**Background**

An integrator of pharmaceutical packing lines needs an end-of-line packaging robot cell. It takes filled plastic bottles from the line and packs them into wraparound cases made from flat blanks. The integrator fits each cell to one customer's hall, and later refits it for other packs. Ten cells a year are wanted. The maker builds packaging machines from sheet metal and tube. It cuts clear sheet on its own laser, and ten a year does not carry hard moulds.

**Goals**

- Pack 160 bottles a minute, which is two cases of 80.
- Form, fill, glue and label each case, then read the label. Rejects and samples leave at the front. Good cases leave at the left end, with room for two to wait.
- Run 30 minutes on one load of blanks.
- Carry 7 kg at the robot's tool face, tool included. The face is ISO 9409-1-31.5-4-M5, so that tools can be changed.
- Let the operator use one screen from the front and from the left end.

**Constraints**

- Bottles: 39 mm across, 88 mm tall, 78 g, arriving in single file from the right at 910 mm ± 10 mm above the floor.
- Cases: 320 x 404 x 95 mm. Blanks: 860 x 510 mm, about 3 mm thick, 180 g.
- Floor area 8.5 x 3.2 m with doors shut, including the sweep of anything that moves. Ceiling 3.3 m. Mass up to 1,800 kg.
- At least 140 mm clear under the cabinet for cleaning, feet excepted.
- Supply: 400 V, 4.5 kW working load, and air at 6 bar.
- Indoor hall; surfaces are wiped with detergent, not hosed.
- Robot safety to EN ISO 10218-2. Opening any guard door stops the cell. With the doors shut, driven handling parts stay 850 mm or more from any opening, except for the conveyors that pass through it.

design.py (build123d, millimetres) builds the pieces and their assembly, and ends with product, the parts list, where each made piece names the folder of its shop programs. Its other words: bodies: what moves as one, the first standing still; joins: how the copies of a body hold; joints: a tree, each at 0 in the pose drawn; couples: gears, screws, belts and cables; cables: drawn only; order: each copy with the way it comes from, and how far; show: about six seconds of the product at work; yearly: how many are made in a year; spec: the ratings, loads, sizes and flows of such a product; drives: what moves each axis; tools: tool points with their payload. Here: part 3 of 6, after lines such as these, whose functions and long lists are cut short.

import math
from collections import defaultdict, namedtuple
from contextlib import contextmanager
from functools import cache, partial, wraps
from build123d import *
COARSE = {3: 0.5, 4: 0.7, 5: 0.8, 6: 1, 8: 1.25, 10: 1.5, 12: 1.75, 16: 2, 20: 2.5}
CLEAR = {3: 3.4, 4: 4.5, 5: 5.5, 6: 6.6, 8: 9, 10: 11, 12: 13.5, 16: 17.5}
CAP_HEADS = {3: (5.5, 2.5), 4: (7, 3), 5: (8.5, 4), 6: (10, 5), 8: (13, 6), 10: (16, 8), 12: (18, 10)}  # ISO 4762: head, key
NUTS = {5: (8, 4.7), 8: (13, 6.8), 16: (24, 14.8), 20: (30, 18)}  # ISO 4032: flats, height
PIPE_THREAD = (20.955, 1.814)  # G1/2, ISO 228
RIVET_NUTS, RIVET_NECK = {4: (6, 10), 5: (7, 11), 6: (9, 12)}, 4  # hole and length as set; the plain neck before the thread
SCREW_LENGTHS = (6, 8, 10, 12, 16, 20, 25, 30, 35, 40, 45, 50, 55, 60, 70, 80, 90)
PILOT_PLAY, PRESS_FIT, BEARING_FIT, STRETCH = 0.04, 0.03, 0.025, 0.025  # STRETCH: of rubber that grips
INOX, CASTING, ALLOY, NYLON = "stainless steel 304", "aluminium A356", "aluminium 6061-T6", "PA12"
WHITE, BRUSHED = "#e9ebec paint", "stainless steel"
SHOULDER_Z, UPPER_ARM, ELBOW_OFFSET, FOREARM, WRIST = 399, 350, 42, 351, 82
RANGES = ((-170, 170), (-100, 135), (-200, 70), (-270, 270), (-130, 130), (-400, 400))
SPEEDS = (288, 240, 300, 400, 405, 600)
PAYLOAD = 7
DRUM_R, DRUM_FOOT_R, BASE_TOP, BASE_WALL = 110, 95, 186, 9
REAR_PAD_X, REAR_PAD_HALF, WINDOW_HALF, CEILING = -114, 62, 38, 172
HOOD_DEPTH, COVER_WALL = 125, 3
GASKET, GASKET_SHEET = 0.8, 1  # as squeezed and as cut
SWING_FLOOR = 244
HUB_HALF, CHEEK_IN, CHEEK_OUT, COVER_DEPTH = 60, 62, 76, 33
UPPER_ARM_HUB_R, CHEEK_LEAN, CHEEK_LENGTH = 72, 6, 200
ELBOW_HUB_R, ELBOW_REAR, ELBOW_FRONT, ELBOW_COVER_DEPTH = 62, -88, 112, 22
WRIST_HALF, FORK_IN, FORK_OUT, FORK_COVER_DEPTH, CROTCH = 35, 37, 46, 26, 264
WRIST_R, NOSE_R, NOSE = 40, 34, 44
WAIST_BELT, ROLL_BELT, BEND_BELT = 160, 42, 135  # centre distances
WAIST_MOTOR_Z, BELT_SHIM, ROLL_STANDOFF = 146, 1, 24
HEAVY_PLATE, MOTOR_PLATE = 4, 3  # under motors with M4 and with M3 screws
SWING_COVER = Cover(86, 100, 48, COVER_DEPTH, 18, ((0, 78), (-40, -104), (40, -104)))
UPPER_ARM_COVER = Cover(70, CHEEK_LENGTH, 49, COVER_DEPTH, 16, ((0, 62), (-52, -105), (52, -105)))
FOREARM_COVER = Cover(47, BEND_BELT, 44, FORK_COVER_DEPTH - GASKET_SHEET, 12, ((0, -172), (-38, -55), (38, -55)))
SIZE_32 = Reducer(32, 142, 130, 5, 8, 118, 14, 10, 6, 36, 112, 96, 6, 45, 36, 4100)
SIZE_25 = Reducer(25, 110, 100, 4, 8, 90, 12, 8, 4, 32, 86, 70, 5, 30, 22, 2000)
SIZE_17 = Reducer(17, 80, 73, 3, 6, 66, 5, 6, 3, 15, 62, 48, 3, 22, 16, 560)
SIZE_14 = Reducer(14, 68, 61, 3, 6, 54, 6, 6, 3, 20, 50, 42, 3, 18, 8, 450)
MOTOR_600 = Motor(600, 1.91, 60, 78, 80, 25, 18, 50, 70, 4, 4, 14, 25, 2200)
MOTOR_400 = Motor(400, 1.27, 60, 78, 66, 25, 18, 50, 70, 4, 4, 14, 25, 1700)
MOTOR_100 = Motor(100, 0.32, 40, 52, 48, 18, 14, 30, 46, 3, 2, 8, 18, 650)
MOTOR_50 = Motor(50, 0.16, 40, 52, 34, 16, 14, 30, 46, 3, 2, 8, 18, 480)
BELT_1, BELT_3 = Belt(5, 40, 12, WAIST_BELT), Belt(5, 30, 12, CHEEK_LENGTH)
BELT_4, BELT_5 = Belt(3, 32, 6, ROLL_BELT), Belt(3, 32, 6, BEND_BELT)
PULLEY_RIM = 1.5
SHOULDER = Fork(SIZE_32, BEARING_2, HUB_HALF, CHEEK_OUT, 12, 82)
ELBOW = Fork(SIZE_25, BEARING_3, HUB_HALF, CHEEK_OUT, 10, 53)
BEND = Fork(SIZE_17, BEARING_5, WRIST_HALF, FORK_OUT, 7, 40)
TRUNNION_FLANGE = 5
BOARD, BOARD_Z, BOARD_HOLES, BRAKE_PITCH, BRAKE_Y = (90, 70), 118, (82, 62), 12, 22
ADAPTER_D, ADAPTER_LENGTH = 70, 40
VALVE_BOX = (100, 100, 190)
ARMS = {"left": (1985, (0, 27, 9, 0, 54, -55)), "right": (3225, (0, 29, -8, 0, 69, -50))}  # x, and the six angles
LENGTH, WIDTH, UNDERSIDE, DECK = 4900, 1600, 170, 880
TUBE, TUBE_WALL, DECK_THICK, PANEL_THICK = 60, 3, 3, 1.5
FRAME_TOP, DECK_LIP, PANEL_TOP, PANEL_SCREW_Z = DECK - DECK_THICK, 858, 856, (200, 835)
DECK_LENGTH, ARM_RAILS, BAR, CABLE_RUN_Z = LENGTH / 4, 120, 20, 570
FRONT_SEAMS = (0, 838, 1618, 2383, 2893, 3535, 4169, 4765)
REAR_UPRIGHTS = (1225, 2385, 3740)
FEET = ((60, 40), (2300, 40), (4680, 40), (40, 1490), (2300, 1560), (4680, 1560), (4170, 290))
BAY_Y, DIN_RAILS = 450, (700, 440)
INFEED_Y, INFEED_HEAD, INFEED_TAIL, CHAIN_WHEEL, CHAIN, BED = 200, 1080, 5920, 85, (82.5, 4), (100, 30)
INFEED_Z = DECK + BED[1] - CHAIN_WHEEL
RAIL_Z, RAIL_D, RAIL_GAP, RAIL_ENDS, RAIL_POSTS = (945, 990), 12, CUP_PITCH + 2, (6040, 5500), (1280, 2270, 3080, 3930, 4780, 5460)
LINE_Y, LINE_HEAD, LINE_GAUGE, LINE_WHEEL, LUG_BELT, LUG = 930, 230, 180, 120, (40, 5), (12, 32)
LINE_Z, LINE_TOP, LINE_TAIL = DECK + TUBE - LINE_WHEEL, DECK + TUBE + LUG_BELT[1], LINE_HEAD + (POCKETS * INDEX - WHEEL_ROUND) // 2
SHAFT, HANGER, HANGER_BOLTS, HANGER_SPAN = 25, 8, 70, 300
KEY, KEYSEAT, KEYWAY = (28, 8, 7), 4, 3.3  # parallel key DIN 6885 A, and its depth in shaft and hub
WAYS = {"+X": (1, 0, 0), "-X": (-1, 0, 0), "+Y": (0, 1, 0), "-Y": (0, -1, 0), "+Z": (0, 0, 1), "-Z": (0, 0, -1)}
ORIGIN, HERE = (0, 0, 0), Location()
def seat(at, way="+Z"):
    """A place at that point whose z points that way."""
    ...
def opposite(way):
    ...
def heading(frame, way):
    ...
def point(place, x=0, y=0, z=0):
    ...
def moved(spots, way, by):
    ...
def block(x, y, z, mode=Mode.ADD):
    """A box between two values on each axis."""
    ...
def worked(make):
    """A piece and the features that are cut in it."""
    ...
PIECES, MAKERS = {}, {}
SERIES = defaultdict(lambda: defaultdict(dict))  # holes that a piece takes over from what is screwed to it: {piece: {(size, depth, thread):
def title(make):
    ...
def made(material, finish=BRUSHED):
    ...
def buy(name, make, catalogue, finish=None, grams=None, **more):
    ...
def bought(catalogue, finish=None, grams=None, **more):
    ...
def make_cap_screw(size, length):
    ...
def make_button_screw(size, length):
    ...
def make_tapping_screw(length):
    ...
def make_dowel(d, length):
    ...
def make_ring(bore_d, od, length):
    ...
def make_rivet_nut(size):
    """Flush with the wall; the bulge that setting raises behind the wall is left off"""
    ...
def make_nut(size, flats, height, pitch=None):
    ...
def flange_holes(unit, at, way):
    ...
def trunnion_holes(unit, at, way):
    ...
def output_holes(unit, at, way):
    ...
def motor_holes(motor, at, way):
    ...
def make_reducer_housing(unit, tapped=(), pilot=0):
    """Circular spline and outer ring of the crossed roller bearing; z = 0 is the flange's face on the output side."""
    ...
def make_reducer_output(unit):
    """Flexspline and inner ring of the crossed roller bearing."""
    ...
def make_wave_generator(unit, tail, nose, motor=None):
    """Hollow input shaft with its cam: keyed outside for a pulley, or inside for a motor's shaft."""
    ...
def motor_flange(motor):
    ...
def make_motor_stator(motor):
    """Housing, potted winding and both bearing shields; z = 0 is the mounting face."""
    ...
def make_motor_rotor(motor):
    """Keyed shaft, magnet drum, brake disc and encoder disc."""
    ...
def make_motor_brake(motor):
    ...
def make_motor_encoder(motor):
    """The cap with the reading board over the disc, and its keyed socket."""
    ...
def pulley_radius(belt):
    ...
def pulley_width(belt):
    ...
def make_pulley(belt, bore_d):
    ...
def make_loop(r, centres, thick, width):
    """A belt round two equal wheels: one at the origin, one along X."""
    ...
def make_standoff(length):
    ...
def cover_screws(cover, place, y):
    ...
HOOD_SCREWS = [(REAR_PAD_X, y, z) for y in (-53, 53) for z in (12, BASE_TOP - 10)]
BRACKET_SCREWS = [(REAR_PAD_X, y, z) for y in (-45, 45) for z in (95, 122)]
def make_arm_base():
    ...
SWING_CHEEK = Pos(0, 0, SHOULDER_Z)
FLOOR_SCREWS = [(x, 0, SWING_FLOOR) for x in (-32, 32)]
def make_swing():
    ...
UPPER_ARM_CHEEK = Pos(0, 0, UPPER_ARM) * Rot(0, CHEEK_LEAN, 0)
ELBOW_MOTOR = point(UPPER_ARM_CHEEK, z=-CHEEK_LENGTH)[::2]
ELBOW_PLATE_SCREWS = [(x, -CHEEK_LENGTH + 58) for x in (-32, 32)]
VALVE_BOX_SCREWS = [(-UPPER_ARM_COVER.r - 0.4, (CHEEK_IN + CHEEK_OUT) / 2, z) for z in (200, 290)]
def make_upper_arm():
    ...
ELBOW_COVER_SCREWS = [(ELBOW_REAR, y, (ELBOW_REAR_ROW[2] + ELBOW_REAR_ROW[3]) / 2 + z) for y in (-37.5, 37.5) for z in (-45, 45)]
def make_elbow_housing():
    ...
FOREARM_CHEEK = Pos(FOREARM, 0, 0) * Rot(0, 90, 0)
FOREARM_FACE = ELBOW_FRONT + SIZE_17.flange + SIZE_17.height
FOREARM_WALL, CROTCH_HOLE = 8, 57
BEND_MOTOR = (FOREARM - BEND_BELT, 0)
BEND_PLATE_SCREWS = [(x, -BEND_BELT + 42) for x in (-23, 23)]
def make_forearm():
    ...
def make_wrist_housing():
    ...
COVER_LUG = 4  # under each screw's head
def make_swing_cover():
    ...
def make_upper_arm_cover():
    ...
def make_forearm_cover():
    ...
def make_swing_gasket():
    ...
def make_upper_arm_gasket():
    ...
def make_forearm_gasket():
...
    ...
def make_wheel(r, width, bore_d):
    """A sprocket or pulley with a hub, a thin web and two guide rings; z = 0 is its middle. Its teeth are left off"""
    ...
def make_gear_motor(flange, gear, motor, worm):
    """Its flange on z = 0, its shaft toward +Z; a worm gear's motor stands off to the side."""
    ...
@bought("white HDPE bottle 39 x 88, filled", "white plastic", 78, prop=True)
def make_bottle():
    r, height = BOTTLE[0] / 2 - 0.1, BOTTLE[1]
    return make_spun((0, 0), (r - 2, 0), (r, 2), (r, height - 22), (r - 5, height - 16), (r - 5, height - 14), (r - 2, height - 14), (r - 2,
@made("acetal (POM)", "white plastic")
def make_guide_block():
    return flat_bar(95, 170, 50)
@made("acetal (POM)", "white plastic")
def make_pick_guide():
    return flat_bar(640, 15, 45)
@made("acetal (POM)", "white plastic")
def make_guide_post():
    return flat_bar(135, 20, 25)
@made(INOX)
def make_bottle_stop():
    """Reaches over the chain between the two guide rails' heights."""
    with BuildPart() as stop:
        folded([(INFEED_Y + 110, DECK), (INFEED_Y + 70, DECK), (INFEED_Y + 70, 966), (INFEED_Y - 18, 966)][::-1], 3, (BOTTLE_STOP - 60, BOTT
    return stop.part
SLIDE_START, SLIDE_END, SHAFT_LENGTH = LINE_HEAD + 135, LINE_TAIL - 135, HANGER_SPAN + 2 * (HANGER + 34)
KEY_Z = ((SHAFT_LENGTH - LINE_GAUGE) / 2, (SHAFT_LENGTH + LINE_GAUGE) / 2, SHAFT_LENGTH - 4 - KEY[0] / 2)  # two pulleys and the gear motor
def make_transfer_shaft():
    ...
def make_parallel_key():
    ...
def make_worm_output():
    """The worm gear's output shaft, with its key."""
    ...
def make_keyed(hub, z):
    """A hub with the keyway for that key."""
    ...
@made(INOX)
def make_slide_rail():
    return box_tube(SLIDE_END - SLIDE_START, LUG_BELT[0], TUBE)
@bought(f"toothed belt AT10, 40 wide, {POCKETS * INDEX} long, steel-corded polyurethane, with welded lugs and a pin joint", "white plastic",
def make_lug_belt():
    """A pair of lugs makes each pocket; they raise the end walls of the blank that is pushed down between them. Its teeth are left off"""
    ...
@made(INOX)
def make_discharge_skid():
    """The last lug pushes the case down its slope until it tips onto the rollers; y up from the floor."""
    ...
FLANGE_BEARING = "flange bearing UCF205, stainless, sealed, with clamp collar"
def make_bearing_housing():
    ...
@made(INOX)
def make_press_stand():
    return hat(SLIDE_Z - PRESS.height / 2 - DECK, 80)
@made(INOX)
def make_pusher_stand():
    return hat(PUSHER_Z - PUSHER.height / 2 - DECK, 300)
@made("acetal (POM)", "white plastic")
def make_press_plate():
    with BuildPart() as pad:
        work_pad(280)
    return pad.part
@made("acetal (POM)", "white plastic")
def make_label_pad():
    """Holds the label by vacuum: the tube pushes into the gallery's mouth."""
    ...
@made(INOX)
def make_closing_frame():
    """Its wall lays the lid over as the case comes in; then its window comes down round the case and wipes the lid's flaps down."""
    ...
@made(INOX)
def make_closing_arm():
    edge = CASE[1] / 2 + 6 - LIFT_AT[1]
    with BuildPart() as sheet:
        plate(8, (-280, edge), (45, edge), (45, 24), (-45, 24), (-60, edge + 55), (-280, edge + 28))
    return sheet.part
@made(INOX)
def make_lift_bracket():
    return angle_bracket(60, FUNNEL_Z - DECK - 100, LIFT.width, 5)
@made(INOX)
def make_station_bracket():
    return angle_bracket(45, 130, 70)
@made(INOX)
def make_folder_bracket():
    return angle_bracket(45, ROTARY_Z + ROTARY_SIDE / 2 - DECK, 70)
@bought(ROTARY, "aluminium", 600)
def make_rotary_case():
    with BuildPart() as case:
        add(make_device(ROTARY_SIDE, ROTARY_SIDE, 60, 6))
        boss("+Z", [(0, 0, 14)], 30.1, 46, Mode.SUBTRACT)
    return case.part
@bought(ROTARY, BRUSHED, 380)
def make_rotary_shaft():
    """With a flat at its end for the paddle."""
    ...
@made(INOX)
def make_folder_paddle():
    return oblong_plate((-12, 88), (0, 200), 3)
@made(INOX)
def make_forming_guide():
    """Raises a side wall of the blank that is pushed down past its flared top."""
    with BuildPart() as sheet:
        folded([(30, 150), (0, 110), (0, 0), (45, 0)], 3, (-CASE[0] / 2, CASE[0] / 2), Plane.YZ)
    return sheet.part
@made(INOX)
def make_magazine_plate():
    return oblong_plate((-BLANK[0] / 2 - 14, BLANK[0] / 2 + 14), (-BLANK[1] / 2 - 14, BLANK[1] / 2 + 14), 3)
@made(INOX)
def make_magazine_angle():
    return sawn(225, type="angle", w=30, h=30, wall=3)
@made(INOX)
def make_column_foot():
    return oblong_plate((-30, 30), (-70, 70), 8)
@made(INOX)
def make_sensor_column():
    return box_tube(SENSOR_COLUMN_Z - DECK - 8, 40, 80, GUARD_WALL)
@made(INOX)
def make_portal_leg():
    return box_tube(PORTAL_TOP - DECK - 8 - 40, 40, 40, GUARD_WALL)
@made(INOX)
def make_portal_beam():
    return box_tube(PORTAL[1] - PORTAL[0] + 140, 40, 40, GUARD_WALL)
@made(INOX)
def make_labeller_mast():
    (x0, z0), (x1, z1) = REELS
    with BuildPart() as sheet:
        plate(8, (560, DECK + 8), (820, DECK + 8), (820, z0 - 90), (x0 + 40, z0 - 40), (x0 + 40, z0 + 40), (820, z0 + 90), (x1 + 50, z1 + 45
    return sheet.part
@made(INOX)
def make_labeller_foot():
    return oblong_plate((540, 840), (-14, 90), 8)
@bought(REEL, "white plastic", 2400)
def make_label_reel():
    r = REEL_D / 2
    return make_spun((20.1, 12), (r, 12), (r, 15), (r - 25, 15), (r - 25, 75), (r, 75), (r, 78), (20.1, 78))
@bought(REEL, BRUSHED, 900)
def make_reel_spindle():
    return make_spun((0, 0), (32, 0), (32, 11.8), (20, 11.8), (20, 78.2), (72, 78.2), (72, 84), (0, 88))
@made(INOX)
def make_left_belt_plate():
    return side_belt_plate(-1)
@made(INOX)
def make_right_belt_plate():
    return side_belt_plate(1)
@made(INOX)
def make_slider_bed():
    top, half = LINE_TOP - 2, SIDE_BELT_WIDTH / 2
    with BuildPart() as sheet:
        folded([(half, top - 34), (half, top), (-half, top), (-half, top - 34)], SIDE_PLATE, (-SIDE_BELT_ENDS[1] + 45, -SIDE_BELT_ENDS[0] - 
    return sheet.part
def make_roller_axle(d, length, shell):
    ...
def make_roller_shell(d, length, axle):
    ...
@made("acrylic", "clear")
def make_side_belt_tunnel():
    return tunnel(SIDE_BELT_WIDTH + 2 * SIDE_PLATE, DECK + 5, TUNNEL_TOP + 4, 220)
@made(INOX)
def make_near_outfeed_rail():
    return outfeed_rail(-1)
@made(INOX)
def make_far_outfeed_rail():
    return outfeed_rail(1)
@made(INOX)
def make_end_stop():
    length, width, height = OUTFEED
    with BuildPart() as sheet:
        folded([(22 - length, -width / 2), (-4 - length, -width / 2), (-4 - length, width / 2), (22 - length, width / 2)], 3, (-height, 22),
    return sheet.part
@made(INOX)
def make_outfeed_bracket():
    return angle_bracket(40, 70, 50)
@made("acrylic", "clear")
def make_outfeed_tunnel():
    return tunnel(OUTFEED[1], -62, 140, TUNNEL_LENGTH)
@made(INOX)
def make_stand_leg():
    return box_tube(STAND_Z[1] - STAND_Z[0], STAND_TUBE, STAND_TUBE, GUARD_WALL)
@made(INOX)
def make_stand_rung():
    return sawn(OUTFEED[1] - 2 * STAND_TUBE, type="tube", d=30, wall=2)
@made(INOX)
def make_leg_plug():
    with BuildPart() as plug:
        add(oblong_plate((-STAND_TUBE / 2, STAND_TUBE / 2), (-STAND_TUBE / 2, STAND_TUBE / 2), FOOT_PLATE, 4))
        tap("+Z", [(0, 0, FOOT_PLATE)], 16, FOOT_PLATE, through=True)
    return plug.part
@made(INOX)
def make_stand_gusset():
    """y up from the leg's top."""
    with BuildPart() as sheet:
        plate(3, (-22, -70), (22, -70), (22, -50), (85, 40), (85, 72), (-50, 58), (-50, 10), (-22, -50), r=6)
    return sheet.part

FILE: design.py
# ---------------------------------------------------------------- electrical bay
BAY_X = (3 * DECK_LENGTH + 45, LENGTH - TUBE - 12)


@made("galvanised steel DX51D", "zinc steel")
def make_backplate():
    return oblong_plate(BAY_X, (UNDERSIDE + TUBE + 10, FRAME_TOP - 12), 3)


@made("galvanised steel DX51D", "zinc steel")
def make_shelf():
    return oblong_plate((2 * DECK_LENGTH + 2, 3 * DECK_LENGTH - TUBE - 2), FLOOR_Y, 3)


def make_grommet(size, length=DECK_THICK + 2):
    """For a hole 4 wider than its own bore."""
    r, shank = size / 2, (size / 2 + 2) * (1 + STRETCH)
    return make_spun((r, 2), (r + 5, 2), (r + 5, 0), (shank, 0), (shank, -length), (r, -length))


@bought("mounting rail TS35, EN 60715", "zinc steel", material="mild steel S235")
def make_din_rail():
    with BuildPart() as rail:
        block((-520, 520), (-13.5, 13.5), (0, 7.5))
        block((-520, 520), (-17.5, 17.5), (6.5, 7.5))
        block((-520, 520), (-12.5, 12.5), (1, 7.5), Mode.SUBTRACT)
    return rail.part


RAIL_STEP = (14, 0.65)  # how far the nose stands back from the terminals, and from what share of the depth on


def make_rail_device(width, height, depth):
    """A device whose clip grips the rail's two flanges."""
    with BuildPart() as case:
        block((-width / 2, width / 2), (-height / 2, height / 2), (4, depth))
        block((-width / 2, width / 2), (-17.5, 17.5), (4, 7.5), Mode.SUBTRACT)
        for side in (1, -1):
            block((-width / 2, width / 2), (side * (height / 2 - RAIL_STEP[0]), side * height / 2), (RAIL_STEP[1] * depth, depth), Mode.SUBTRACT)
    return case.part


# ---------------------------------------------------------------- placing, joining and the order of assembly
PLACES, BODIES = defaultdict(list), defaultdict(list, frame=[])
JOINS, JOINTS, COUPLES, DRIVES, TOOLS, CABLES, ORDER = [], [], [], [], [], [], []
STEPS = [ORDER]
Link = namedtuple("Link", "body frame")
CELL = Link("frame", HERE)


def place(piece, link, at=HERE):
    name = title(piece)
    PLACES[name].append(link.frame * at)
    BODIES[link.body].append(copy := f"{name}-{len(PLACES[name])}")
    return copy


def step(copies, link=CELL, way="+Z", travel=150, **more):
    STEPS[-1].append({"put": list(copies), **(more or {"from": heading(link.frame, way), "travel": travel})})


def led_in(*moves):
    """The last step comes in along these moves, from its place outward."""
    STEPS[-1][-1] = {"put": STEPS[-1][-1]["put"], "path": [list(move) for move in moves]}


def fit(piece, link, at=HERE, way="+Z", travel=150, **more):
    """Places one copy on a link, and brings it in from that way."""
    step([copy := place(piece, link, at)], link, way, travel, **more)
    return copy


@contextmanager
def aside(name, link=CELL, way="+Z", travel=150, **more):
    """What is fitted inside is built as a group, which then comes in from that way."""
    STEPS.append([])
    yield
    steps = STEPS.pop()
    STEPS[-1].append({"group": name, "steps": steps})
    step(["@" + name], link, way, travel, **more)


def join(how, first, *others):
    JOINS.extend([first, other, how] for other in others)


def fasten(name, link, way, spots, travel):
    step([place(name, link, seat(at, way)) for at in spots], link, way, travel)


def cap_screws(size, length, link, way, spots, grip=0):
    """Screws whose heads bear grip beyond the spots, on the side that way points to."""
    name = buy(f"Cap screw M{size}x{length}, thread lock", partial(make_cap_screw, size, length), f"ISO4762 M{size}x{length}")
    fasten(name, link, way, moved(spots, way, grip), length + 2)


def button_screws(size, length, link, way, spots, locked=False):
    name = buy(f"Button screw M{size}x{length}" + ", thread lock" * locked, partial(make_button_screw, size, length), f"ISO7380 M{size}x{length}", BRUSHED)
    fasten(name, link, way, spots, length + 2)


def tapping_screws(link, way, spots, grip=0):
    fasten(buy("Tapping screw", partial(make_tapping_screw, 9.5), "TAPPING 2.9x9.5"), link, way, moved(spots, way, grip), 12)


def holes(copy, link, way, spots, size, depth, tapped=None):
    """Adds holes, given on a link, to the series of that copy's piece."""
    name, _, count = copy.rpartition("-")
    own = PLACES[name][int(count) - 1].inverse() * link.frame
    way = max(WAYS, key=lambda other: Vector(WAYS[other]).dot(Vector(heading(own, way))))
    known = SERIES[name][size, depth, tapped].setdefault(way, [])
    behind = moved(SERIES[name][size, depth, tapped].get(opposite(way), []), way, depth)
    known += [at for at in (point(own, *at) for at in spots) if all(math.dist(at, other) > 0.01 for other in known + behind)]


def step_of(copy, steps):
    """The list of steps in which that copy is put, and its place in it."""
    for k, each in enumerate(steps):
        if found := (steps, k) if copy in each.get("put", ()) else step_of(copy, each.get("steps", ())):
            return found


def rivet_nuts(host, link, way, spots, size, thick):
    """Set in a thin wall as soon as its piece is in place."""
    name = buy(f"Rivet nut M{size}", partial(make_rivet_nut, size), f"blind rivet nut M{size}, stainless, knurled, flush head", BRUSHED, material=INOX)
    nuts = [place(name, link, seat(at, way)) for at in spots]
    steps, k = next(filter(None, (step_of(host, steps) for steps in STEPS)))
    steps.insert(k + 1, {"put": nuts, "from": heading(link.frame, way), "travel": RIVET_NUTS[size][1] + 2})
    holes(host, link, way, spots, RIVET_NUTS[size][0], thick)
    join("crimp", host, *nuts)


def bolt(way, spots, *stack, size=6, link=CELL, cap=False, play=0, locked=False):
    """Screws whose heads bear at the spots. stack: (copy, thickness) from the head inward; the last one is tapped, or takes rivet nuts if it is thinner than the screw."""
    *passed, (last, thick) = stack
    soft = "POM" in PIECES[last.rpartition("-")[0]].get("material", "")
    grip, blind = sum(each for _, each in passed), thick > 2 * size + (8 if soft else 1)
    hold = RIVET_NECK + size if thick < size else min(thick, (2 if soft else 1.4) * size)
    length = next(n for n in SCREW_LENGTHS if n >= grip + hold)
    cap_screws(size, length, link, way, spots) if cap else button_screws(size, length, link, way, spots, locked)
    for copy, each in passed:
        holes(copy, link, way, spots, CLEAR[size] + play, each)
        spots = moved(spots, way, -each)
    if thick < size:
        rivet_nuts(last, link, way, spots, size, thick)
    else:
        holes(last, link, way, spots, size, *((math.ceil(length - grip + 1.5 * COARSE[size] + 0.5), "blind") if blind else (thick, "through")))


def bolt_inside(way, spots, tube, depth, *stack, size=6, cap=False):
    """The screws come through a hole in a tube's near wall and bear on the far one."""
    bolt(way, moved(spots, way, TUBE_WALL - depth), (tube, TUBE_WALL), *stack, size=size, cap=cap)
    holes(tube, CELL, way, spots, CAP_HEADS[size][0] + 4, TUBE_WALL)
    STEPS[-1][-1]["travel"] += depth


def nut(size):
    return buy(f"Nut M{size}", partial(make_nut, size, *NUTS[size]), f"ISO4032 M{size}")


def locked_foot(foot, size, at, top):
    """A levelling foot with its lock nut, which is drawn up against top."""
    with aside(f"{foot.lower()} {len(PLACES[foot]) + 1}", way="-Z", travel=45):
        fit(foot, CELL, at)
        fit(nut(size), CELL, at * Pos(0, 0, top - NUTS[size][1]), travel=70)


def through_bolt(way, spots, *stack, size=6, link=CELL):
    """Cap screws through the whole stack, with nuts."""
    cap_screws(size, next(n for n in SCREW_LENGTHS if n >= sum(each for _, each in stack) + NUTS[size][1] + 1), link, way, spots)
    for copy, each in stack:
        holes(copy, link, way, spots, CLEAR[size], each)
        spots = moved(spots, way, -each)
    fasten(nut(size), link, opposite(way), spots, 20)


def lock_nut(size, pitch):
    name, catalogue = ("Pipe lock nut", "lock nut G1/2") if (size, pitch) == PIPE_THREAD else (f"Lock nut M{size}", f"lock nut M{size}x{pitch}")
    return buy(name, partial(make_nut, size, round(size) + 6, 4, pitch), catalogue, "brass", 8)


def panel_device(name, catalogue, finish, link, at, way, thick, head, size=22, pitch=1.5, shank=20, grams=60, wall=None):
    """Fits a button, lock, gland or socket through a wall, and its nut from behind."""
    if wall:
        holes(wall, link, way, [at], round(size) + 0.5, thick)
    copy = fit(buy(name, partial(make_panel_device, size, pitch, shank, head), catalogue, finish, grams), link, seat(at, way), way, shank + 5)
    fit(lock_nut(size, pitch), link, seat(at, way) * Pos(0, 0, -thick - 4), opposite(way), shank - thick + 1)
    return copy


def joint(name, kind, on, at, way, span=None, frame=None, **more):
    """A hinge or slide on a link; it gives the link that it moves."""
    JOINTS.append({"name": name, "type": kind, "on": on.body, "moves": name, "at": point(on.frame, *at), "axis": heading(on.frame, way),
        **({"range": list(span)} if span else {}), **more})
    return Link(name, frame or on.frame)


def drive(link, by, rated, peak, speed, **more):
    DRIVES.append({"joint": link.body, "by": list(by), "rated": round(rated), "peak": round(peak), "speed": speed, **more})


def hose(d, finish, *through):
    """through: (link, point, way) in the product's coordinates."""
    CABLES.append({"d": d, "finish": finish, "through": [[link.body, [round(v, 1) for v in at], [round(v, 3) for v in Vector(way).normalized()]] for link, at,
        way in through]})


def on(link, *spots):
    return [(link, Vector(point(link.frame, *at))) for at in spots]

def wire(d, finish, *corners, r=None, onward=()):
    """Straight runs between corners, each a point on the cell or as on() gives it, with bends of radius r; then onward through the stops of a conduit."""
    corners = [corner if isinstance(corner[0], Link) else (CELL, Vector(corner)) for corner in corners]
    corners = [b for a, b in zip([None] + corners, corners) if not a or (a[1] - b[1]).length > 0.5]
    legs = [b - a for (_, a), (_, b) in zip(corners, corners[1:])]
    room = [leg.length * (0.95 if k in (0, len(legs) - 1) else 0.49) for k, leg in enumerate(legs)]
    through = [(*corners[0], legs[0])]
    for k, (link, at) in enumerate(corners[1:-1]):
        back = min(max((r or 4 * d) * math.tan(math.radians(legs[k].get_angle(legs[k + 1]) / 2)), 2), room[k], room[k + 1])
        through += [(link, at - legs[k].normalized() * back, legs[k]), (link, at + legs[k + 1].normalized() * back, legs[k + 1])]
    hose(d, finish, *through, (*corners[-1], legs[-1]), *onward)


def copies(name):
    part, features = worked(MAKERS[name])
    threads = [{"male": f.kind == "thread", "d": f.size, "pitch": f.more["pitch"], "from": at, "to": point(seat(at, f.way), z=-f.depth)}
        for f in features if f.kind in ("tap", "thread") for at in f.spots]
    if threads and "bought" in PIECES[name]:
        PIECES[name]["threads"] = threads
    return [at * part for at in PLACES[name]]


# ---------------------------------------------------------------- an arm, joint by joint from the base out
EFFICIENCY = 0.75
PEAK_LIMITS = {(32, 80): 395, (32, 120): 459, (25, 80): 178, (17, 80): 56, (14, 50): 23}


def reducer(label, unit, ratio, at, carrier, output, output_at, spinner, tail, nose=0, motor=None, tapped=()):
    """The three parts of a strain wave unit: housing, output, wave generator."""
    name = f"strain wave reducer size {unit.size}, {ratio}:1, sealed, with crossed roller bearing ({label.lower()})"
    parts = [place(buy(f"{label} circular spline", partial(make_reducer_housing, unit, tapped, motor.pilot if motor and tapped else 0), name, "steel", 0.5 * unit.grams),
        carrier, at),
             place(buy(f"{label} flexspline", partial(make_reducer_output, unit), name, "steel", 0.28 * unit.grams), output, output_at),
             place(buy(f"{label} wave generator", partial(make_wave_generator, unit, tail, nose, motor), name, "blackened steel", 0.22 * unit.grams),
             Link(spinner.body, carrier.frame), at)]
    COUPLES.append({"follows": spinner.body, "drive": output.body, "ratio": -ratio, "between": [parts[2], parts[1]], "unit": True})
    return parts


def servo(motor, carrier, at, spinner):
    """The four parts of a servo motor: stator, rotor, brake, encoder."""
    name = f"AC servo motor {motor.watts} W, {motor.torque} N m, 3000 rpm, with 24 V brake {1.2 * motor.torque:.1f} N m and absolute encoder"
    return [place(buy(f"Motor {part} {motor.watts} W", partial(make, motor), name, finish, share * motor.grams), link, at) for part, make, finish, share, link in (
        ("stator", make_motor_stator, "black paint", 0.52, carrier), ("rotor", make_motor_rotor, "steel", 0.22, Link(spinner.body, carrier.frame)),
        ("brake", make_motor_brake, "aluminium", 0.21, carrier), ("encoder", make_motor_encoder, "black plastic", 0.05, carrier))]


def pulley(belt, bore_d, link, at, way, shaft):
    name = buy(f"Pulley {belt.pitch}M {belt.teeth} teeth bore {bore_d}", partial(make_pulley, belt, bore_d),
        f"timing pulley HTD {belt.pitch}M, {belt.teeth} teeth, keyed bore {bore_d}", "aluminium", material=ALLOY)
    join("press", copy := fit(name, link, at, way, pulley_width(belt) + 6), shaft)
    return copy


def timing_belt(belt, link, at, rotor, generator, pulleys):
    length = 2 * belt.centres + belt.teeth * belt.pitch
    name = buy(f"Timing belt {length}", partial(make_loop, pulley_radius(belt), belt.centres, 0.35 * belt.pitch, belt.width),
        f"toothed belt HTD {length}-{belt.pitch}M-{belt.width}", "black rubber", material="rubber")
    COUPLES.append({"follows": rotor.body, "drive": generator.body, "between": pulleys, "belt": fit(name, link, at * Pos(0, 0, PULLEY_RIM), in_place="wound")})


def motor_on_plate(motor, belt, plate, plate_at, carrier, at, way, rotor, gap):
    """A motor under its plate, with its pulley gap above its face; at: the motor's place, way: where its shaft points."""
    fit(plate, carrier, plate_at, way)
    parts = servo(motor, carrier, at, rotor)
    step(parts, carrier, opposite(way), 40)
    flange = motor_flange(motor)
    cap_screws(motor.screw, 10 if motor.screw == 4 else 8, carrier, opposite(way), [point(at, x, y, -flange) for x, y, _ in motor_holes(motor, ORIGIN, "+Z")])
    return parts, pulley(belt, motor.shaft, Link(rotor.body, carrier.frame), at * Pos(0, 0, gap), way, parts[1])


def servo_drive(link, parts, motor, unit, ratio, speed):
    rated = motor.torque * ratio * EFFICIENCY
    drive(link, parts[:2], rated, min(3 * rated, PEAK_LIMITS[unit.size, ratio]), speed, brake=True)


def hang_in_fork(label, fork, ratio, carrier, centre, link, housing, spinner, trunnion_piece, tail, nose=0, motor=None):
    """The reducer goes in through one cheek, the bearing and the trunnion through the other."""
    unit, bearing, (x, z) = fork.unit, fork.bearing, centre
    parts = reducer(label, unit, ratio, seat((x, -fork.cheek, z), "+Y"), carrier, link, seat((0, -fork.cheek, 0), "+Y"), spinner, tail, nose, motor)
    step(parts, carrier, "-Y", 60)
    cap_screws(unit.screw, {5: 20, 4: 16, 3: 12}[unit.screw], carrier, "-Y", flange_holes(unit, (x, -fork.cheek, z), "-Y"), unit.flange)
    cap_screws(unit.out_screw, {6: 22, 5: 18, 3: 12}[unit.out_screw], link, "+Y", output_holes(unit, (0, unit.height - fork.cheek, 0), "+Y"), fork.wall)
    name, race = f"deep groove ball bearing {bearing.number}-2RS, {bearing.bore} x {bearing.od} x {bearing.width}", (bearing.bore + bearing.od) / 2
    outer = place(buy(f"Bearing {bearing.number} outer ring", partial(make_ring, race + 0.1, bearing.od, bearing.width), name, "steel", 0.55 * bearing.grams), link,
        seat((0, fork.hub, 0), "-Y"))
    inner = place(buy(f"Bearing {bearing.number} inner ring", partial(make_ring, bearing.bore, race, bearing.width), name, "steel", 0.45 * bearing.grams), carrier,
        seat((x, fork.hub, z), "-Y"))
    step([outer, inner], carrier, "+Y", 40)
    join("press", outer, housing)
    join("press", inner, fit(trunnion_piece, carrier, seat((x, fork.cheek, z), "-Y"), "+Y", 40))
    cap_screws(unit.screw, {5: 16, 4: 12, 3: 12}[unit.screw], carrier, "+Y", trunnion_holes(unit, (x, fork.cheek, z), "+Y"), TRUNNION_FLANGE)
    return parts


def close_cheeks(cover, shell, gasket, link, at, y):
    for way, turn, side in (("+Y", 0, 1), ("-Y", 180, -1)):
        fit(gasket, link, at * Rot(0, 0, turn) * Pos(0, y, 0), way, 40)
        fit(shell, link, at * Rot(0, 0, turn) * Pos(0, y + GASKET, 0), way, 40)
        cap_screws(3, 10, link, way, cover_screws(cover, at, side * y), GASKET + COVER_LUG)


def v_ring(unit, od, link, at, way, flange):
    name = buy(f"V-ring {unit.od}", partial(make_ring, unit.od * (1 - STRETCH), od, unit.flange - 3), f"V-ring seal {unit.od}, NBR", "black rubber",
        material="rubber NBR")
    join("press", fit(name, link, at, way, 50), flange)


def build_arm(side, foot, pose):
    """Gives its seven links, from the base to the tool flange. The ranges are the arm's own; the controller's safe zones keep it off the guard and the deck."""
    base = Link("frame", foot)
    links, axes = [base], ((ORIGIN, "+Z"), ((0, 0, SHOULDER_Z), "+Y"), ((0, 0, UPPER_ARM), "+Y"), ((0, 0, ELBOW_OFFSET), "+X"), ((FOREARM, 0, 0), "+Y"),
        ((WRIST, 0, 0), "+X"))
    for name, (at, way), angle, (low, high) in zip(("waist", "shoulder", "elbow", "roll", "bend", "flange"), axes, pose, RANGES):
        frame = links[-1].frame * Pos(*at) * Rot(*[angle * v for v in WAYS[way]])
        links.append(joint(f"{side} {name}", "hinge", links[-1], at, way, (low - angle, high - angle), frame))
    _, swing, upper, elbow, fore, wrist, flange = links
    spinner = lambda link, what, on, at, way: joint(f"{link.body} {what}", "hinge", on, at, way)

    # Waist: a hollow reducer on the base, belted to a motor under the hood.
    fit(make_arm_base, base)
    unit, at = SIZE_32, Pos(0, 0, BASE_TOP + SIZE_32.flange)
    generator, rotor = spinner(swing, "wave generator", base, point(at), "+Z"), spinner(swing, "rotor", base, (-WAIST_BELT, 0, WAIST_MOTOR_Z), "+Z")
    belt_z = WAIST_MOTOR_Z + 8
    with aside(f"{side} waist reducer", base, "+Z", 60):
        step(parts := reducer("Waist", unit, 80, at, base, swing, at, generator, BASE_TOP - unit.cap - belt_z), base)
        driven = pulley(BELT_1, unit.shaft, generator, Pos(0, 0, belt_z), "-Z", parts[2])
    cap_screws(unit.screw, 20, base, "+Z", flange_holes(unit, point(at), "+Z"))
    v_ring(unit, unit.od + 12, base, Pos(0, 0, BASE_TOP + 3), "+Z", parts[0])
    step([place(make_belt_shim, base, seat((REAR_PAD_X - BELT_SHIM, y, 0), "+X")) for _, y, _ in BRACKET_SCREWS[::2]], base, "-X", 20)
    with aside(f"{side} waist motor", base, "-X", 60):
        motor, driver = motor_on_plate(MOTOR_600, BELT_1, make_waist_motor_bracket, HERE, base, Pos(-WAIST_BELT, 0, WAIST_MOTOR_Z), "+Z", rotor, 8)
    cap_screws(5, 12, base, "-X", BRACKET_SCREWS, HEAVY_PLATE + BELT_SHIM)
    timing_belt(BELT_1, base, Pos(-WAIST_BELT, 0, belt_z), rotor, generator, [driver, driven])
    servo_drive(swing, motor, MOTOR_600, unit, 80, SPEEDS[0])
    fit(make_swing, swing, way="+Z", travel=60)
    cap_screws(unit.out_screw, 22, swing, "+Z", output_holes(unit, (0, 0, SWING_FLOOR), "+Z"))
    fit(make_floor_cover, swing, way="+Z", travel=260)
    cap_screws(4, 12, swing, "+Z", FLOOR_SCREWS, COVER_LUG)

    # Shoulder: the motor lies on the axis, in the upper arm's hub.
    casting = fit(make_upper_arm, upper, way="+Z", travel=170)
    rotor = spinner(upper, "rotor", upper, ORIGIN, "+Y")
    at = seat((0, SHOULDER.wall + unit.height - CHEEK_OUT, 0), "-Y")
    parts = hang_in_fork("Shoulder", SHOULDER, 120, swing, (0, SHOULDER_Z), upper, casting, rotor, make_shoulder_trunnion, 0, 8, MOTOR_600)
    motor = servo(MOTOR_600, upper, at, rotor)
    PLACES["Motor rotor 600 W"][-1] = swing.frame * SWING_CHEEK * at
    step(motor, upper, "+Y", 160)
    join("press", motor[1], parts[2])
    cap_screws(4, 16, upper, "+Y", motor_holes(MOTOR_600, point(at), "+Y"), motor_flange(MOTOR_600))
    servo_drive(upper, motor, MOTOR_600, unit, 120, SPEEDS[1])

    # Elbow: the motor lies across the upper arm, the belt under the cover.
    casting = fit(make_elbow_housing, elbow, way="+Z", travel=0, path=[heading(upper.frame, (0, 0, 220))])
    unit, (x, z) = SIZE_25, ELBOW_MOTOR
    generator, rotor = spinner(elbow, "wave generator", upper, (0, 0, UPPER_ARM), "+Y"), spinner(elbow, "rotor", upper, (x, 0, z), "+Y")
    gap = unit.flange + unit.cap + 1
    parts = hang_in_fork("Elbow", ELBOW, 80, upper, (0, UPPER_ARM), elbow, casting, generator, make_elbow_trunnion, pulley_width(BELT_3) + 1)
    driven = pulley(BELT_3, unit.shaft, generator, seat((0, -CHEEK_OUT - gap, UPPER_ARM), "-Y"), "-Y", parts[2])
    at = UPPER_ARM_CHEEK * seat((0, -CHEEK_OUT, -CHEEK_LENGTH), "-Y") * Rot(0, 0, 90)
    with aside(f"{side} elbow motor", upper, "-Y", 130):
        motor, driver = motor_on_plate(MOTOR_400, BELT_3, make_elbow_motor_plate, at, upper, at, "-Y", rotor, gap)
    cap_screws(5, 12, upper, "-Y", [point(UPPER_ARM_CHEEK, x, -CHEEK_OUT, z) for x, z in ELBOW_PLATE_SCREWS], HEAVY_PLATE)
    timing_belt(BELT_3, upper, at * Pos(0, 0, gap), rotor, generator, [driver, driven])
    servo_drive(elbow, motor, MOTOR_400, unit, 80, SPEEDS[2])

    # Roll: a hollow reducer on the housing's nose, its motor above the harness.
    unit, nose = SIZE_17, (ELBOW_FRONT + SIZE_17.flange, 0, ELBOW_OFFSET)
    generator, rotor = spinner(fore, "wave generator", elbow, nose, "+X"), spinner(fore, "rotor", elbow, (ELBOW_FRONT, 0, ELBOW_OFFSET + ROLL_BELT), "+X")
    cap = ELBOW_FRONT - unit.cap
    face = cap - ROLL_STANDOFF - MOTOR_PLATE
    with aside(f"{side} roll reducer", elbow, "+X", 50):
        step(parts := reducer("Roll", unit, 80, seat(nose, "+X"), elbow, fore, seat((nose[0], 0, 0), "+X"), generator, cap - face - 8, tapped=ROLL_STANDOFFS), elbow,
            "+X")
        driven = pulley(BELT_4, unit.shaft, generator, seat((face + 8, 0, ELBOW_OFFSET), "+X"), "-X", parts[2])
        standoffs = [(cap, y, ELBOW_OFFSET) for y, _, _ in ROLL_STANDOFFS]
        fasten(buy("Standoff", partial(make_standoff, ROLL_STANDOFF), f"hexagon standoff M3 x {ROLL_STANDOFF}, male and female", "brass", 5), elbow, "-X", standoffs, 8)
    cap_screws(unit.screw, 12, elbow, "+X", flange_holes(unit, nose, "+X"))
    v_ring(unit, unit.od + 10, elbow, seat((ELBOW_FRONT + 3, 0, ELBOW_OFFSET), "+X"), "+X", parts[0])
    at = seat((face, 0, ELBOW_OFFSET + ROLL_BELT), "+X")
    with aside(f"{side} roll motor", elbow, path=[heading(elbow.frame, move) for move in ((-22, 0, 0), (0, 0, -16), (-200, 0, 0))]):
        motor, driver = motor_on_plate(MOTOR_100, BELT_4, make_roll_motor_plate, at * Pos(0, -ROLL_BELT, 0), elbow, at, "+X", rotor, 8)
    cap_screws(3, 8, elbow, "-X", standoffs, ROLL_STANDOFF + MOTOR_PLATE)
    timing_belt(BELT_4, elbow, at * Pos(0, 0, 8) * Rot(0, 0, -90), rotor, generator, [driver, driven])
    servo_drive(fore, motor, MOTOR_100, unit, 80, SPEEDS[3])
    casting = fit(make_forearm, fore, way="+X", travel=40)
    cap_screws(unit.out_screw, 14, fore, "+X", output_holes(unit, (FOREARM_FACE, 0, 0), "+X"), FOREARM_WALL)
    join("press", fit(make_blanking_plug, fore, seat((CROTCH, 0, 0), "+X"), "+X", 150), casting)

    # Bend: as the elbow, in the forearm's fork.
    casting = fit(make_wrist_housing, wrist, path=[heading(fore.frame, (110, 0, 0))])
    generator, rotor = spinner(wrist, "wave generator", fore, (FOREARM, 0, 0), "+Y"), spinner(wrist, "rotor", fore, (BEND_MOTOR[0], 0, 0), "+Y")
    gap = unit.flange + unit.cap + 1
    parts = hang_in_fork("Bend", BEND, 80, fore, (FOREARM, 0), wrist, casting, generator, make_wrist_trunnion, pulley_width(BELT_5) + 1)
    driven = pulley(BELT_5, unit.shaft, generator, seat((FOREARM, -FORK_OUT - gap, 0), "-Y"), "-Y", parts[2])
    at = seat((BEND_MOTOR[0], -FORK_OUT, 0), "-Y")
    with aside(f"{side} bend motor", fore, "-Y", 100):
        motor, driver = motor_on_plate(MOTOR_100, BELT_5, make_bend_motor_plate, at, fore, at, "-Y", rotor, gap)
    cap_screws(4, 8, fore, "-Y", [point(FOREARM_CHEEK, x, -FORK_OUT, z) for x, z in BEND_PLATE_SCREWS], MOTOR_PLATE)
    timing_belt(BELT_5, fore, at * Pos(0, 0, gap), rotor, generator, [driver, driven])
    servo_drive(wrist, motor, MOTOR_100, unit, 80, SPEEDS[4])

    # Flange: motor and reducer in line, in the wrist housing.
    unit, nose = SIZE_14, NOSE + SIZE_14.flange
    rotor, at = spinner(flange, "rotor", wrist, ORIGIN, "+X"), seat((NOSE - unit.cap, 0, 0), "+X")
    with aside(f"{side} flange drive", wrist, "+X", 90):
        parts = reducer("Flange", unit, 50, seat((nose, 0, 0), "+X"), wrist, flange, seat((nose - WRIST, 0, 0), "+X"), rotor, -3, 0, MOTOR_50,
            motor_holes(MOTOR_50, ORIGIN, "+Z"))
        step(parts, wrist, "+X")
        step(motor := servo(MOTOR_50, wrist, at, rotor), wrist, "-X", 30)
        cap_screws(3, 10, wrist, "-X", motor_holes(MOTOR_50, point(at), "+X"), motor_flange(MOTOR_50))
    join("press", motor[1], parts[2])
    cap_screws(unit.screw, 12, wrist, "+X", flange_holes(unit, (nose, 0, 0), "+X"))
    servo_drive(flange, motor, MOTOR_50, unit, 50, SPEEDS[5])
    TOOLS.append({"on": fit(make_tool_flange, flange, seat(ORIGIN, "+X"), "+X", 20), "at": point(flange.frame), "payload_kg": PAYLOAD})
    cap_screws(3, 12, flange, "+X", output_holes(unit, (-5, 0, 0), "+X"))

    # Covers.
    close_cheeks(SWING_COVER, make_swing_cover, make_swing_gasket, swing, SWING_CHEEK, CHEEK_OUT)
    close_cheeks(UPPER_ARM_COVER, make_upper_arm_cover, make_upper_arm_gasket, upper, UPPER_ARM_CHEEK, CHEEK_OUT)
    close_cheeks(FOREARM_COVER, make_forearm_cover, make_forearm_gasket, fore, FOREARM_CHEEK, FORK_OUT)
    fit(make_elbow_cover, elbow, way="-X", travel=30)
    cap_screws(3, 10, elbow, "-X", ELBOW_COVER_SCREWS, COVER_LUG)
    with aside(f"{side} hood", base, "-X", 120):
        fit(make_base_hood, base, way="-X")
        panel_device("Arm socket", "circular socket M32, 46 poles, keyed, 600 V 16 A", "nickel", base, HOOD_SOCKET, "-X", COVER_WALL,
            ((21, 0), (21, 5), (17, 5), (17, 26)), 32, shank=14, grams=140)
        panel_device("Brake release button", "push button 16 mm, 24 V 3 A", "black plastic", base, HOOD_BUTTON, "-X", COVER_WALL, ((10, 0), (10, 3), (6, 3), (6, 6)), 16,
            1, 18, 15)
        fit(make_brake_board, base, seat((BOARD_POSTS[0][0], 0, BOARD_Z), "+X"), "+X", 120)
        tapping_screws(base, "+X", BOARD_POSTS, 1.6)
    cap_screws(4, 12, base, "-X", HOOD_SCREWS, COVER_LUG)
    return links

def dress_arm(links, tool, cups):
    """The adapter, the vacuum tool and the valve box; gives the tool's own link."""
    upper, flange = links[2], Link(links[6].body, links[6].frame * seat(ORIGIN, "+X"))
    pin = fit(buy("Dowel", partial(make_dowel, 5, 12), "ISO2338 5x12"), flange, Pos(FLANGE_DOWEL[0], 0, -6), travel=20)
    join("press", pin, TOOLS[-1]["on"])
    fit(make_tool_adapter, flange, travel=20)
    cap_screws(5, 20, flange, "+Z", FLANGE_SCREWS, 12)
    hand = Link(flange.body, flange.frame * Pos(0, 0, ADAPTER_LENGTH))
    manifold = fit(tool, hand, travel=20)
    cap_screws(5, 20, hand, "+Z", TOOL_SCREWS, 10)
    step(fitted := [place(make_suction_cup, hand, Pos(*at)) for at in cups], hand, "+Z", 10)
    join("press", manifold, *fitted)
    x, y, z = VALVE_BOX_SCREWS[0]
    with aside(f"{upper.body} valve box", upper, "-X", 40):
        sheet = fit(make_valve_box_plate, upper, seat((x - 4, y - 9, z - 20), "+X"), "-X")
        box = fit(make_valve_box, upper, Pos(x - 4 - VALVE_BOX[0] / 2, VALVE_BOX_Y, VALVE_BOX_Z), "-X", 20)
        bolt("+X", [(x, VALVE_BOX_Y + 25, at[2]) for at in VALVE_BOX_SCREWS], (sheet, 4), (box, 20), size=5, link=upper)
    cap_screws(5, 12, upper, "-X", VALVE_BOX_SCREWS, 4)
    holes(sheet, upper, "-X", moved(VALVE_BOX_SCREWS, "-X", 4), CLEAR[5], 4)
    return hand


VALVE_BOX_Y, VALVE_BOX_Z = CHEEK_OUT + 4 + VALVE_BOX[1] / 2, 140

# ---------------------------------------------------------------- the welded frame
TOP_Z, LOW_Z, NEAR, FAR = FRAME_TOP - TUBE / 2, UNDERSIDE + TUBE / 2, TUBE / 2, WIDTH - TUBE / 2
ENDS = (TUBE / 2, LENGTH - TUBE / 2)


def cross(piece, x, z):
    join("weld", copy := fit(piece, CELL, seat((x, TUBE, z), "+Y"), travel=80), *(low_rails if z == LOW_Z else top_rails))
    return copy


def hang(piece, x, y, z, toward, rail):
    """A hanger between y and y + its thickness, whose end is welded to the rail on that side."""
    at = seat((x, y + HANGER, z), "-Y") if toward > 0 else Pos(x, y, z) * Rot(0, 0, 180) * seat(ORIGIN, "-Y")
    join("weld", copy := fit(piece, CELL, at, travel=120), rail)
    return copy


low_rails = [fit(piece, CELL, seat((0, y, LOW_Z), "+X")) for piece, y in ((make_front_bottom_rail, NEAR), (make_rear_bottom_rail, FAR))]
low_ends = [cross(make_end_rail, x, LOW_Z) for x in ENDS]
floor_rails = {x: cross(make_floor_rail, x, LOW_Z) for x in (DECK_LENGTH, 2 * DECK_LENGTH, 3 * DECK_LENGTH - TUBE, FEET[-1][0])}
uprights = {(x, y): fit(make_upright, CELL, Pos(x, y, UNDERSIDE + TUBE)) for y, xs in ((NEAR, (*FRONT_SEAMS[1:7], FRONT_SEAMS[7] + 15)), (FAR, REAR_UPRIGHTS))
    for x in (*ENDS, *xs)}
low_bay_rail = fit(make_lower_bay_rail, CELL, seat((3 * DECK_LENGTH - TUBE / 2, BAY_Y + TUBE / 2, LOW_Z + TUBE), "+X"))
join("weld", low_bay_rail, floor_rails[FEET[-1][0]], low_ends[1])
top_rails = [fit(piece, CELL, seat((0, y, TOP_Z), "+X")) for piece, y in ((make_front_top_rail, NEAR), (make_rear_top_rail, FAR))]
for (x, y), upright in uprights.items():
    join("weld", upright, low_rails[y == FAR], top_rails[y == FAR])
top_ends = [cross(make_end_rail, x, TOP_Z) for x in ENDS]
cross_rails = {x: cross(make_cross_rail, x, TOP_Z) for x in (680, DECK_LENGTH, 2 * DECK_LENGTH, 3 * DECK_LENGTH)}
arm_rails = {side: [cross(make_arm_rail, x + way * ARM_RAILS, TOP_Z) for way in (-1, 1)] for side, (x, _) in ARMS.items()}
top_bay_rail = fit(make_upper_bay_rail, CELL, seat((3 * DECK_LENGTH + TUBE / 2, BAY_Y + TUBE / 2, TOP_Z), "+X"))
join("weld", top_bay_rail, cross_rails[3 * DECK_LENGTH], top_ends[1])
HANGER_Y, INFEED_HANGER_Y = (LINE_Y - HANGER_SPAN / 2 - HANGER, LINE_Y + HANGER_SPAN / 2), INFEED_Y + 55
head_hangers = [hang(piece, LINE_HEAD, y, LINE_Z, -1, top_ends[0]) for piece, y in zip((make_head_hanger, make_motor_hanger), HANGER_Y)]
tail_hangers = [hang(make_tail_hanger, LINE_TAIL, y, LINE_Z, 1, arm_rails["right"][0]) for y in HANGER_Y]
infeed_hanger = hang(make_infeed_hanger, INFEED_HEAD, INFEED_HANGER_Y, INFEED_Z, 1, cross_rails[DECK_LENGTH])
for (x, y), rail, turn in zip(FEET, (*[low_rails[0]] * 3, low_ends[0], *[low_rails[1]] * 2, floor_rails[FEET[-1][0]]), (0, 0, 0, 90, 0, 0, 90)):
    join("weld", fit(make_foot_plate, CELL, Pos(x, y, UNDERSIDE - FOOT_PLATE) * Rot(0, 0, turn), "-Z", 20), rail)
    holes(rail, CELL, "-Z", [(x, y, UNDERSIDE)], 21, TUBE_WALL)
front_uprights = {x: copy for (x, y), copy in uprights.items() if y == NEAR and x not in ENDS}
for x, upright in front_uprights.items():
    if x > INFEED_HEAD:
        join("weld", fit(make_chain_bar, CELL, seat((x, TUBE, INFEED_Z - CHAIN_WHEEL - CHAIN[1] - BAR / 2 - 0.2), "+Y"), "+Y", 20), upright)
    if x < 2 * DECK_LENGTH:
        join("weld", fit(make_cable_bar, CELL, seat((x, TUBE, CABLE_RUN_Z - BAR / 2 - 6), "+Y"), "+Y", 20), upright)
FRAME_EARTH = (max(front_uprights), TUBE, 620)
join("weld", fit(make_earth_stud, CELL, seat(FRAME_EARTH, "+Y"), "+Y", 20), front_uprights[FRAME_EARTH[0]])
foot = buy("Levelling foot", partial(make_levelling_foot, 20, 100, UNDERSIDE + 25), "levelling foot M20, 100 mm pad with anchor lug, stainless", BRUSHED, 1100)
for x, y in FEET:
    locked_foot(foot, 20, Pos(x, y, 0) * Rot(0, 0, 135 if x < 2400 else -45), UNDERSIDE - FOOT_PLATE)

# ---------------------------------------------------------------- electrical bay and air
Device = namedtuple("Device", "x z height depth")
SHELF_Z, DEVICE = UNDERSIDE + TUBE + 3, {}
RAIL_DEVICES = ((("Terminal block", "terminal block 400 V 32 A, with earth terminals", "grey plastic", 100, 60, 55, 250),
    ("Circuit breaker", "circuit breaker, 3 poles, 400 V 25 A", "white plastic", 54, 90, 78, 380),
                 ("First contactor", "safety contactor 400 V 25 A, 24 V coil", "dark grey plastic", 45, 85, 100, 550),
                 ("Second contactor", "safety contactor 400 V 25 A, 24 V coil with mirror contacts", "dark grey plastic", 45, 85, 100, 550),
                 ("Power supply", "power supply 400 V to 24 V 20 A, with input fuse and eight fused outputs", "aluminium", 70, 125, 130, 1100),
                 ("Safety controller", "safety controller 24 V, two channels", "yellow plastic", 68, 100, 120, 400),
                 ("Machine controller", "machine controller 24 V with 64 inputs and outputs", "grey plastic", 260, 100, 90, 1200),
                 ("Network switch", "network switch 24 V, 8 ports", "dark grey plastic", 45, 115, 95, 350)),
                (("Servo drive", "servo drive 400 V 3 A, 9 A peak, with safe torque off and brake output", "black plastic", 70, 200, 190, 2000),
                ("Infeed inverter", "frequency inverter 400 V 0.37 kW, with safe torque off", "dark grey plastic", 75, 160, 140, 1100),
                 ("Belt inverter", "frequency inverter 400 V 0.25 kW, with safe torque off", "dark grey plastic", 75, 160, 140, 1100),
                 ("Branch breakers", "row of circuit breakers 400 V: 6 A and twice 2 A for the drives, twice 10 A for the arms, 6 A for the melter", "white plastic", 288,
                 90, 78, 2000)))
with aside("backplate", path=[[0, -12, 0], [0, 0, 700]]):
    backplate = fit(make_backplate, CELL, seat((0, BAY_Y, 0), "-Y"), "-Y")
    for z, devices in zip(DIN_RAILS, RAIL_DEVICES):
        rail, x = fit(make_din_rail, CELL, seat((sum(BAY_X) / 2, BAY_Y - 3, z), "-Y"), "-Y"), BAY_X[0] + 70
        bolt("-Y", [(sum(BAY_X) / 2 + away, BAY_Y - 4, z) for away in (-505, 505)], (rail, 1), (backplate, 3), size=5)
        for name, catalogue, finish, width, height, depth, grams in devices:
            join("clamp", fit(buy(name, partial(make_rail_device, width, height, depth), f"{catalogue}, with rail clamp", finish, grams), CELL,
                seat((x + width / 2, BAY_Y - 3, z), "-Y"), "-Y", 20), rail)
            DEVICE[name], x = Device(x + width / 2, z, height, depth), x + width + 36
for rail, z in ((low_bay_rail, LOW_Z + TUBE), (top_bay_rail, TOP_Z)):
    bolt("-Y", [(x, BAY_Y - 3, z) for x in (BAY_X[0] + 25, BAY_X[1] - 150)], (backplate, 3), (rail, TUBE_WALL))
SHELF_DEVICES = (("Arm controller", "six-axis robot controller, 230 V 6 A, with drives, brake outputs and safe stop", "dark grey paint", (450, 440, 310), 28500,
    ((2740, 330), (3290, 330))),
                 ("Glue melter", "hot-melt unit 400 V 1800 W, 4 litres, with thermostat and thermal fuse", "light grey paint", (360, 330, 380), 24000, ((3380, 1300),)),
                 ("Air unit", "air service unit G1/2, 6 bar: filter, regulator, 24 V dump valve, pressure switch", "aluminium", (260, 80, 220), 2600, ((2680, 1440),)),
                 ("Valve island", "valve island 24 V, seven 5/2 valves and a vacuum ejector", "aluminium", (220, 110, 80), 1500, ((2680, 1230),)))
with aside("shelf", path=[[0, 0, 6], [0, 1600, 0]]):
    shelf = fit(make_shelf, CELL, Pos(0, 0, SHELF_Z - 3))
    for name, catalogue, finish, size, grams, spots in SHELF_DEVICES:
        for x, y in spots:
            device = fit(buy(name, partial(make_device, *size, 6), catalogue, finish, grams), CELL, Pos(x, y, SHELF_Z), travel=20)
            bolt("-Z", [(x + way * (size[0] / 2 - 30), y + way * (size[1] / 2 - 25), SHELF_Z - 3) for way in (1, -1)], (shelf, 3), (device, 20))
for x, away in ((2 * DECK_LENGTH, 14), (3 * DECK_LENGTH - TUBE, -14)):
    bolt("+Z", [(x + away, y, SHELF_Z) for y in (700, 1000)], (shelf, 3), (floor_rails[x], TUBE_WALL))
floor_bearers = {**floor_rails, **dict(zip(ENDS, low_ends))}
for piece, way, xs, ys in ((make_loading_floor, -1, (DECK_LENGTH, 2 * DECK_LENGTH), (200, 1240)), (make_outfeed_floor, -1, (ENDS[0], DECK_LENGTH), (200, 1240)),
                           (make_front_bay_floor, 1, (3 * DECK_LENGTH - TUBE, ENDS[1]), (200,)),
                           (make_rear_bay_floor, 1, (3 * DECK_LENGTH - TUBE, ENDS[1]), (760, 1240))):
    sheet = fit(piece, CELL, Pos(0, 0, UNDERSIDE + TUBE), path=[[0, 0, 6], [way * LENGTH / 2, 0, 0]])
    for x, away in zip(xs, (14, -14)):
        bolt("+Z", [(x + away, y, UNDERSIDE + TUBE + PANEL_THICK) for y in ys], (sheet, PANEL_THICK), (floor_bearers[x], TUBE_WALL), size=5)
        if x == DECK_LENGTH:
            led_in((0, 0, 60), (0, -WIDTH, 0))


# ---------------------------------------------------------------- conveyor drives under the deck
def square_bolts(x, y, z):
    return [(x + a * HANGER_BOLTS / 2, y, z + b * HANGER_BOLTS / 2) for a in (1, -1) for b in (1, -1)]


def gear_motor(name, catalogue, grams, case, output, link, at, hanger, way="+Y"):
    parts = [place(buy(f"{name} gear motor", case, catalogue, "dark grey paint", grams), CELL, seat(at, "-Y")),
        place(buy(f"{name} gear output", output, catalogue, "steel", material="steel C45"), link, seat(at, "-Y"))]
    step(parts, way=way, travel=110)
    bolt("-Y", square_bolts(at[0], at[1] - HANGER, at[2]), (hanger, HANGER), (parts[0], 14), size=8, cap=True)
    return parts


def flange_bearing(link, shaft, at, way, hanger):
    parts = [place(make_bearing_housing, CELL, seat(at, way)), place(buy("Bearing insert", partial(make_ring, SHAFT, 40, 32), FLANGE_BEARING, BRUSHED, 170), link,
        seat(at, way))]
    step(parts, way=way, travel=50)
    spots, slotted = moved(square_bolts(*at), way, 14), hanger in tail_hangers
    if slotted:
        cap_screws(8, 30, CELL, way, spots)
        holes(parts[0], CELL, way, spots, CLEAR[8], 14)
    else:
        bolt(way, spots, (parts[0], 14), (hanger, HANGER), size=8, cap=True)
    led_in([45 * v for v in WAYS[way]], (0, 0, 200))
    if slotted:
        fasten(nut(8), CELL, opposite(way), moved(spots, way, -14 - HANGER), 20)
        led_in([-14 * v for v in WAYS[way]], (0, 0, 200))
    join("clamp", parts[1], shaft)


transfer, transfer_tail = (joint(name, "hinge", CELL, (x, LINE_Y, LINE_Z), "-Y") for name, x in (("case transfer", LINE_HEAD), ("transfer tail", LINE_TAIL)))
lug_pulley = buy("Transfer pulley", partial(make_keyed, partial(make_wheel, LINE_WHEEL, LUG_BELT[0], SHAFT), (-LUG_BELT[0], LUG_BELT[0])),
    "timing pulley AT10, 76 teeth, with keyed taper clamp bush 25", "aluminium", material=ALLOY)
pulleys = {}
for link, x, hangers in ((transfer, LINE_HEAD, head_hangers), (transfer_tail, LINE_TAIL, tail_hangers)):
    front, back = HANGER_Y[0], HANGER_Y[1] + HANGER
    if link is transfer:
        motor = gear_motor("Transfer", "AC servo gear motor 750 W, planetary 10:1, 22 N m at its keyed hollow shaft, with clamp ring and absolute encoder", 5200,
            partial(make_gear_motor, 96, (88, 80), (80, 150), False),
                           partial(make_keyed, partial(make_spun, (0, -60), (22, -60), (22, 0), (SHAFT / 2, 0), (SHAFT / 2, -34), (0, -34)), (-34, 0)), link,
                           (x, back, LINE_Z), hangers[1])
        drive(link, motor, 22, 65, 240)
    pulleys[link.body] = [fit(lug_pulley, link, seat((x, y, LINE_Z), "+Y"), travel=200) for y in BELT_LANES]
    with aside(f"{link.body} shaft", link, "-Y", SHAFT_LENGTH):
        shaft = fit(make_transfer_shaft, link, at := seat((x, LINE_Y - SHAFT_LENGTH / 2, LINE_Z), "+Y"))
        for z in KEY_Z if link is transfer else KEY_Z[:2]:
            join("press", fit(make_parallel_key, link, at * seat((SHAFT / 2 - KEYSEAT, 0, z), "+X"), "+X", 10), shaft)
    join("clamp", shaft, *pulleys[link.body], *motor[1:] * (link is transfer))
    flange_bearing(link, shaft, (x, front, LINE_Z), "-Y", hangers[0])
    if link is transfer_tail:
        flange_bearing(link, shaft, (x, back, LINE_Z), "+Y", hangers[1])

infeed, infeed_tail = (joint(name, "hinge", CELL, (x, INFEED_Y, INFEED_Z), "-Y") for name, x in (("infeed", INFEED_HEAD), ("infeed tail", INFEED_TAIL)))
motor = gear_motor("Infeed", "worm gear motor 400 V 180 W, 40:1, with encoder", 7500, partial(make_gear_motor, 96, (96, 80), (110, 170), True),
                   make_worm_output, infeed, (INFEED_HEAD, INFEED_HANGER_Y + HANGER, INFEED_Z), infeed_hanger)
drive(infeed, motor, 30, 55, 200)
sprocket = fit(buy("Chain sprocket", partial(make_keyed, partial(make_wheel, CHAIN_WHEEL, CHAIN[0], SHAFT), (-CHAIN[0], CHAIN[0])),
    "split sprocket for slat chain, 27 teeth, keyed bore 25, with clamp screws", "black plastic", material="acetal (POM)"), infeed,
    seat((INFEED_HEAD, INFEED_Y, INFEED_Z), "+Y"), path=[[0, -90, 0], [0, 0, 200]])
join("clamp", sprocket, motor[1])

# ---------------------------------------------------------------- deck
decks = [fit(piece, CELL) for piece in (make_outfeed_deck, make_loading_deck, make_forming_deck, make_infeed_deck)]
bolt("+Z", [(ENDS[1], y, DECK) for y in (400, 1300)], (decks[3], DECK_THICK), (top_ends[1], TUBE_WALL))


def deck_at(x):
    return decks[int(x // DECK_LENGTH)]


def bolt_down(copy, thick, spots, locked=False):
    for x, y in spots:
        bolt("+Z", [(x, y, DECK + thick)], (copy, thick), (deck_at(x), DECK_THICK), locked=locked)


def bolt_up(copy, thick, spots):
    for x, y in spots:
        bolt("-Z", [(x, y, FRAME_TOP)], (deck_at(x), DECK_THICK), (copy, thick))
        led_in((0, 0, -90), (0, -y - 20, 0))


# ---------------------------------------------------------------- infeed conveyor
def roller(name, catalogue, finish, link, carrier, at, d, length, axle, span, grams):
    """A roller as its axle and its shell."""
    return [place(buy(f"{name} axle", partial(make_roller_axle, axle, span, length), catalogue, BRUSHED, material=INOX), carrier, at),
        place(buy(f"{name} shell", partial(make_roller_shell, d, length, axle), catalogue, finish, grams), link, at)]


with aside("infeed bed"):
    bed = fit(make_infeed_bed, CELL, seat((BED_START, INFEED_Y, DECK + BED[1] / 2), "+X"))
    for way, turn in (("+Y", 90), ("-Y", -90)):
        posts = [fit(make_rail_post, CELL, Pos(x, INFEED_Y, 0) * Rot(0, 0, turn) * seat((0, 6, 0), "-Y"), way, 30) for x in RAIL_POSTS]
        for post, x in zip(posts, RAIL_POSTS):
            bolt(way, [(x, INFEED_Y + WAYS[way][1] * (BED[0] / 2 + POST_WIDTH), DECK + BED[1] / 2)], (post, POST_WIDTH), (bed, TUBE_WALL))
        for piece, z in zip((make_lower_guide_rail, make_upper_guide_rail), RAIL_Z):
            join("weld", fit(piece, CELL, seat((RAIL_START, INFEED_Y + WAYS[way][1] * (RAIL_GAP + RAIL_D) / 2, z), "+X"), opposite(way), 10), *posts)
bolt_up(bed, TUBE_WALL, [(x, INFEED_Y) for x in (1500, 2700, 3900, 4700)])
idler = roller("Chain idler", "idler wheel 170 for slat chain, with sealed bearings and tapped axle", "dark grey plastic", infeed_tail, CELL,
    seat((INFEED_TAIL, INFEED_Y, INFEED_Z), "+Y"), 2 * CHAIN_WHEEL, 80, 20, BED[0], 900)
step(idler, way="+X", travel=200)
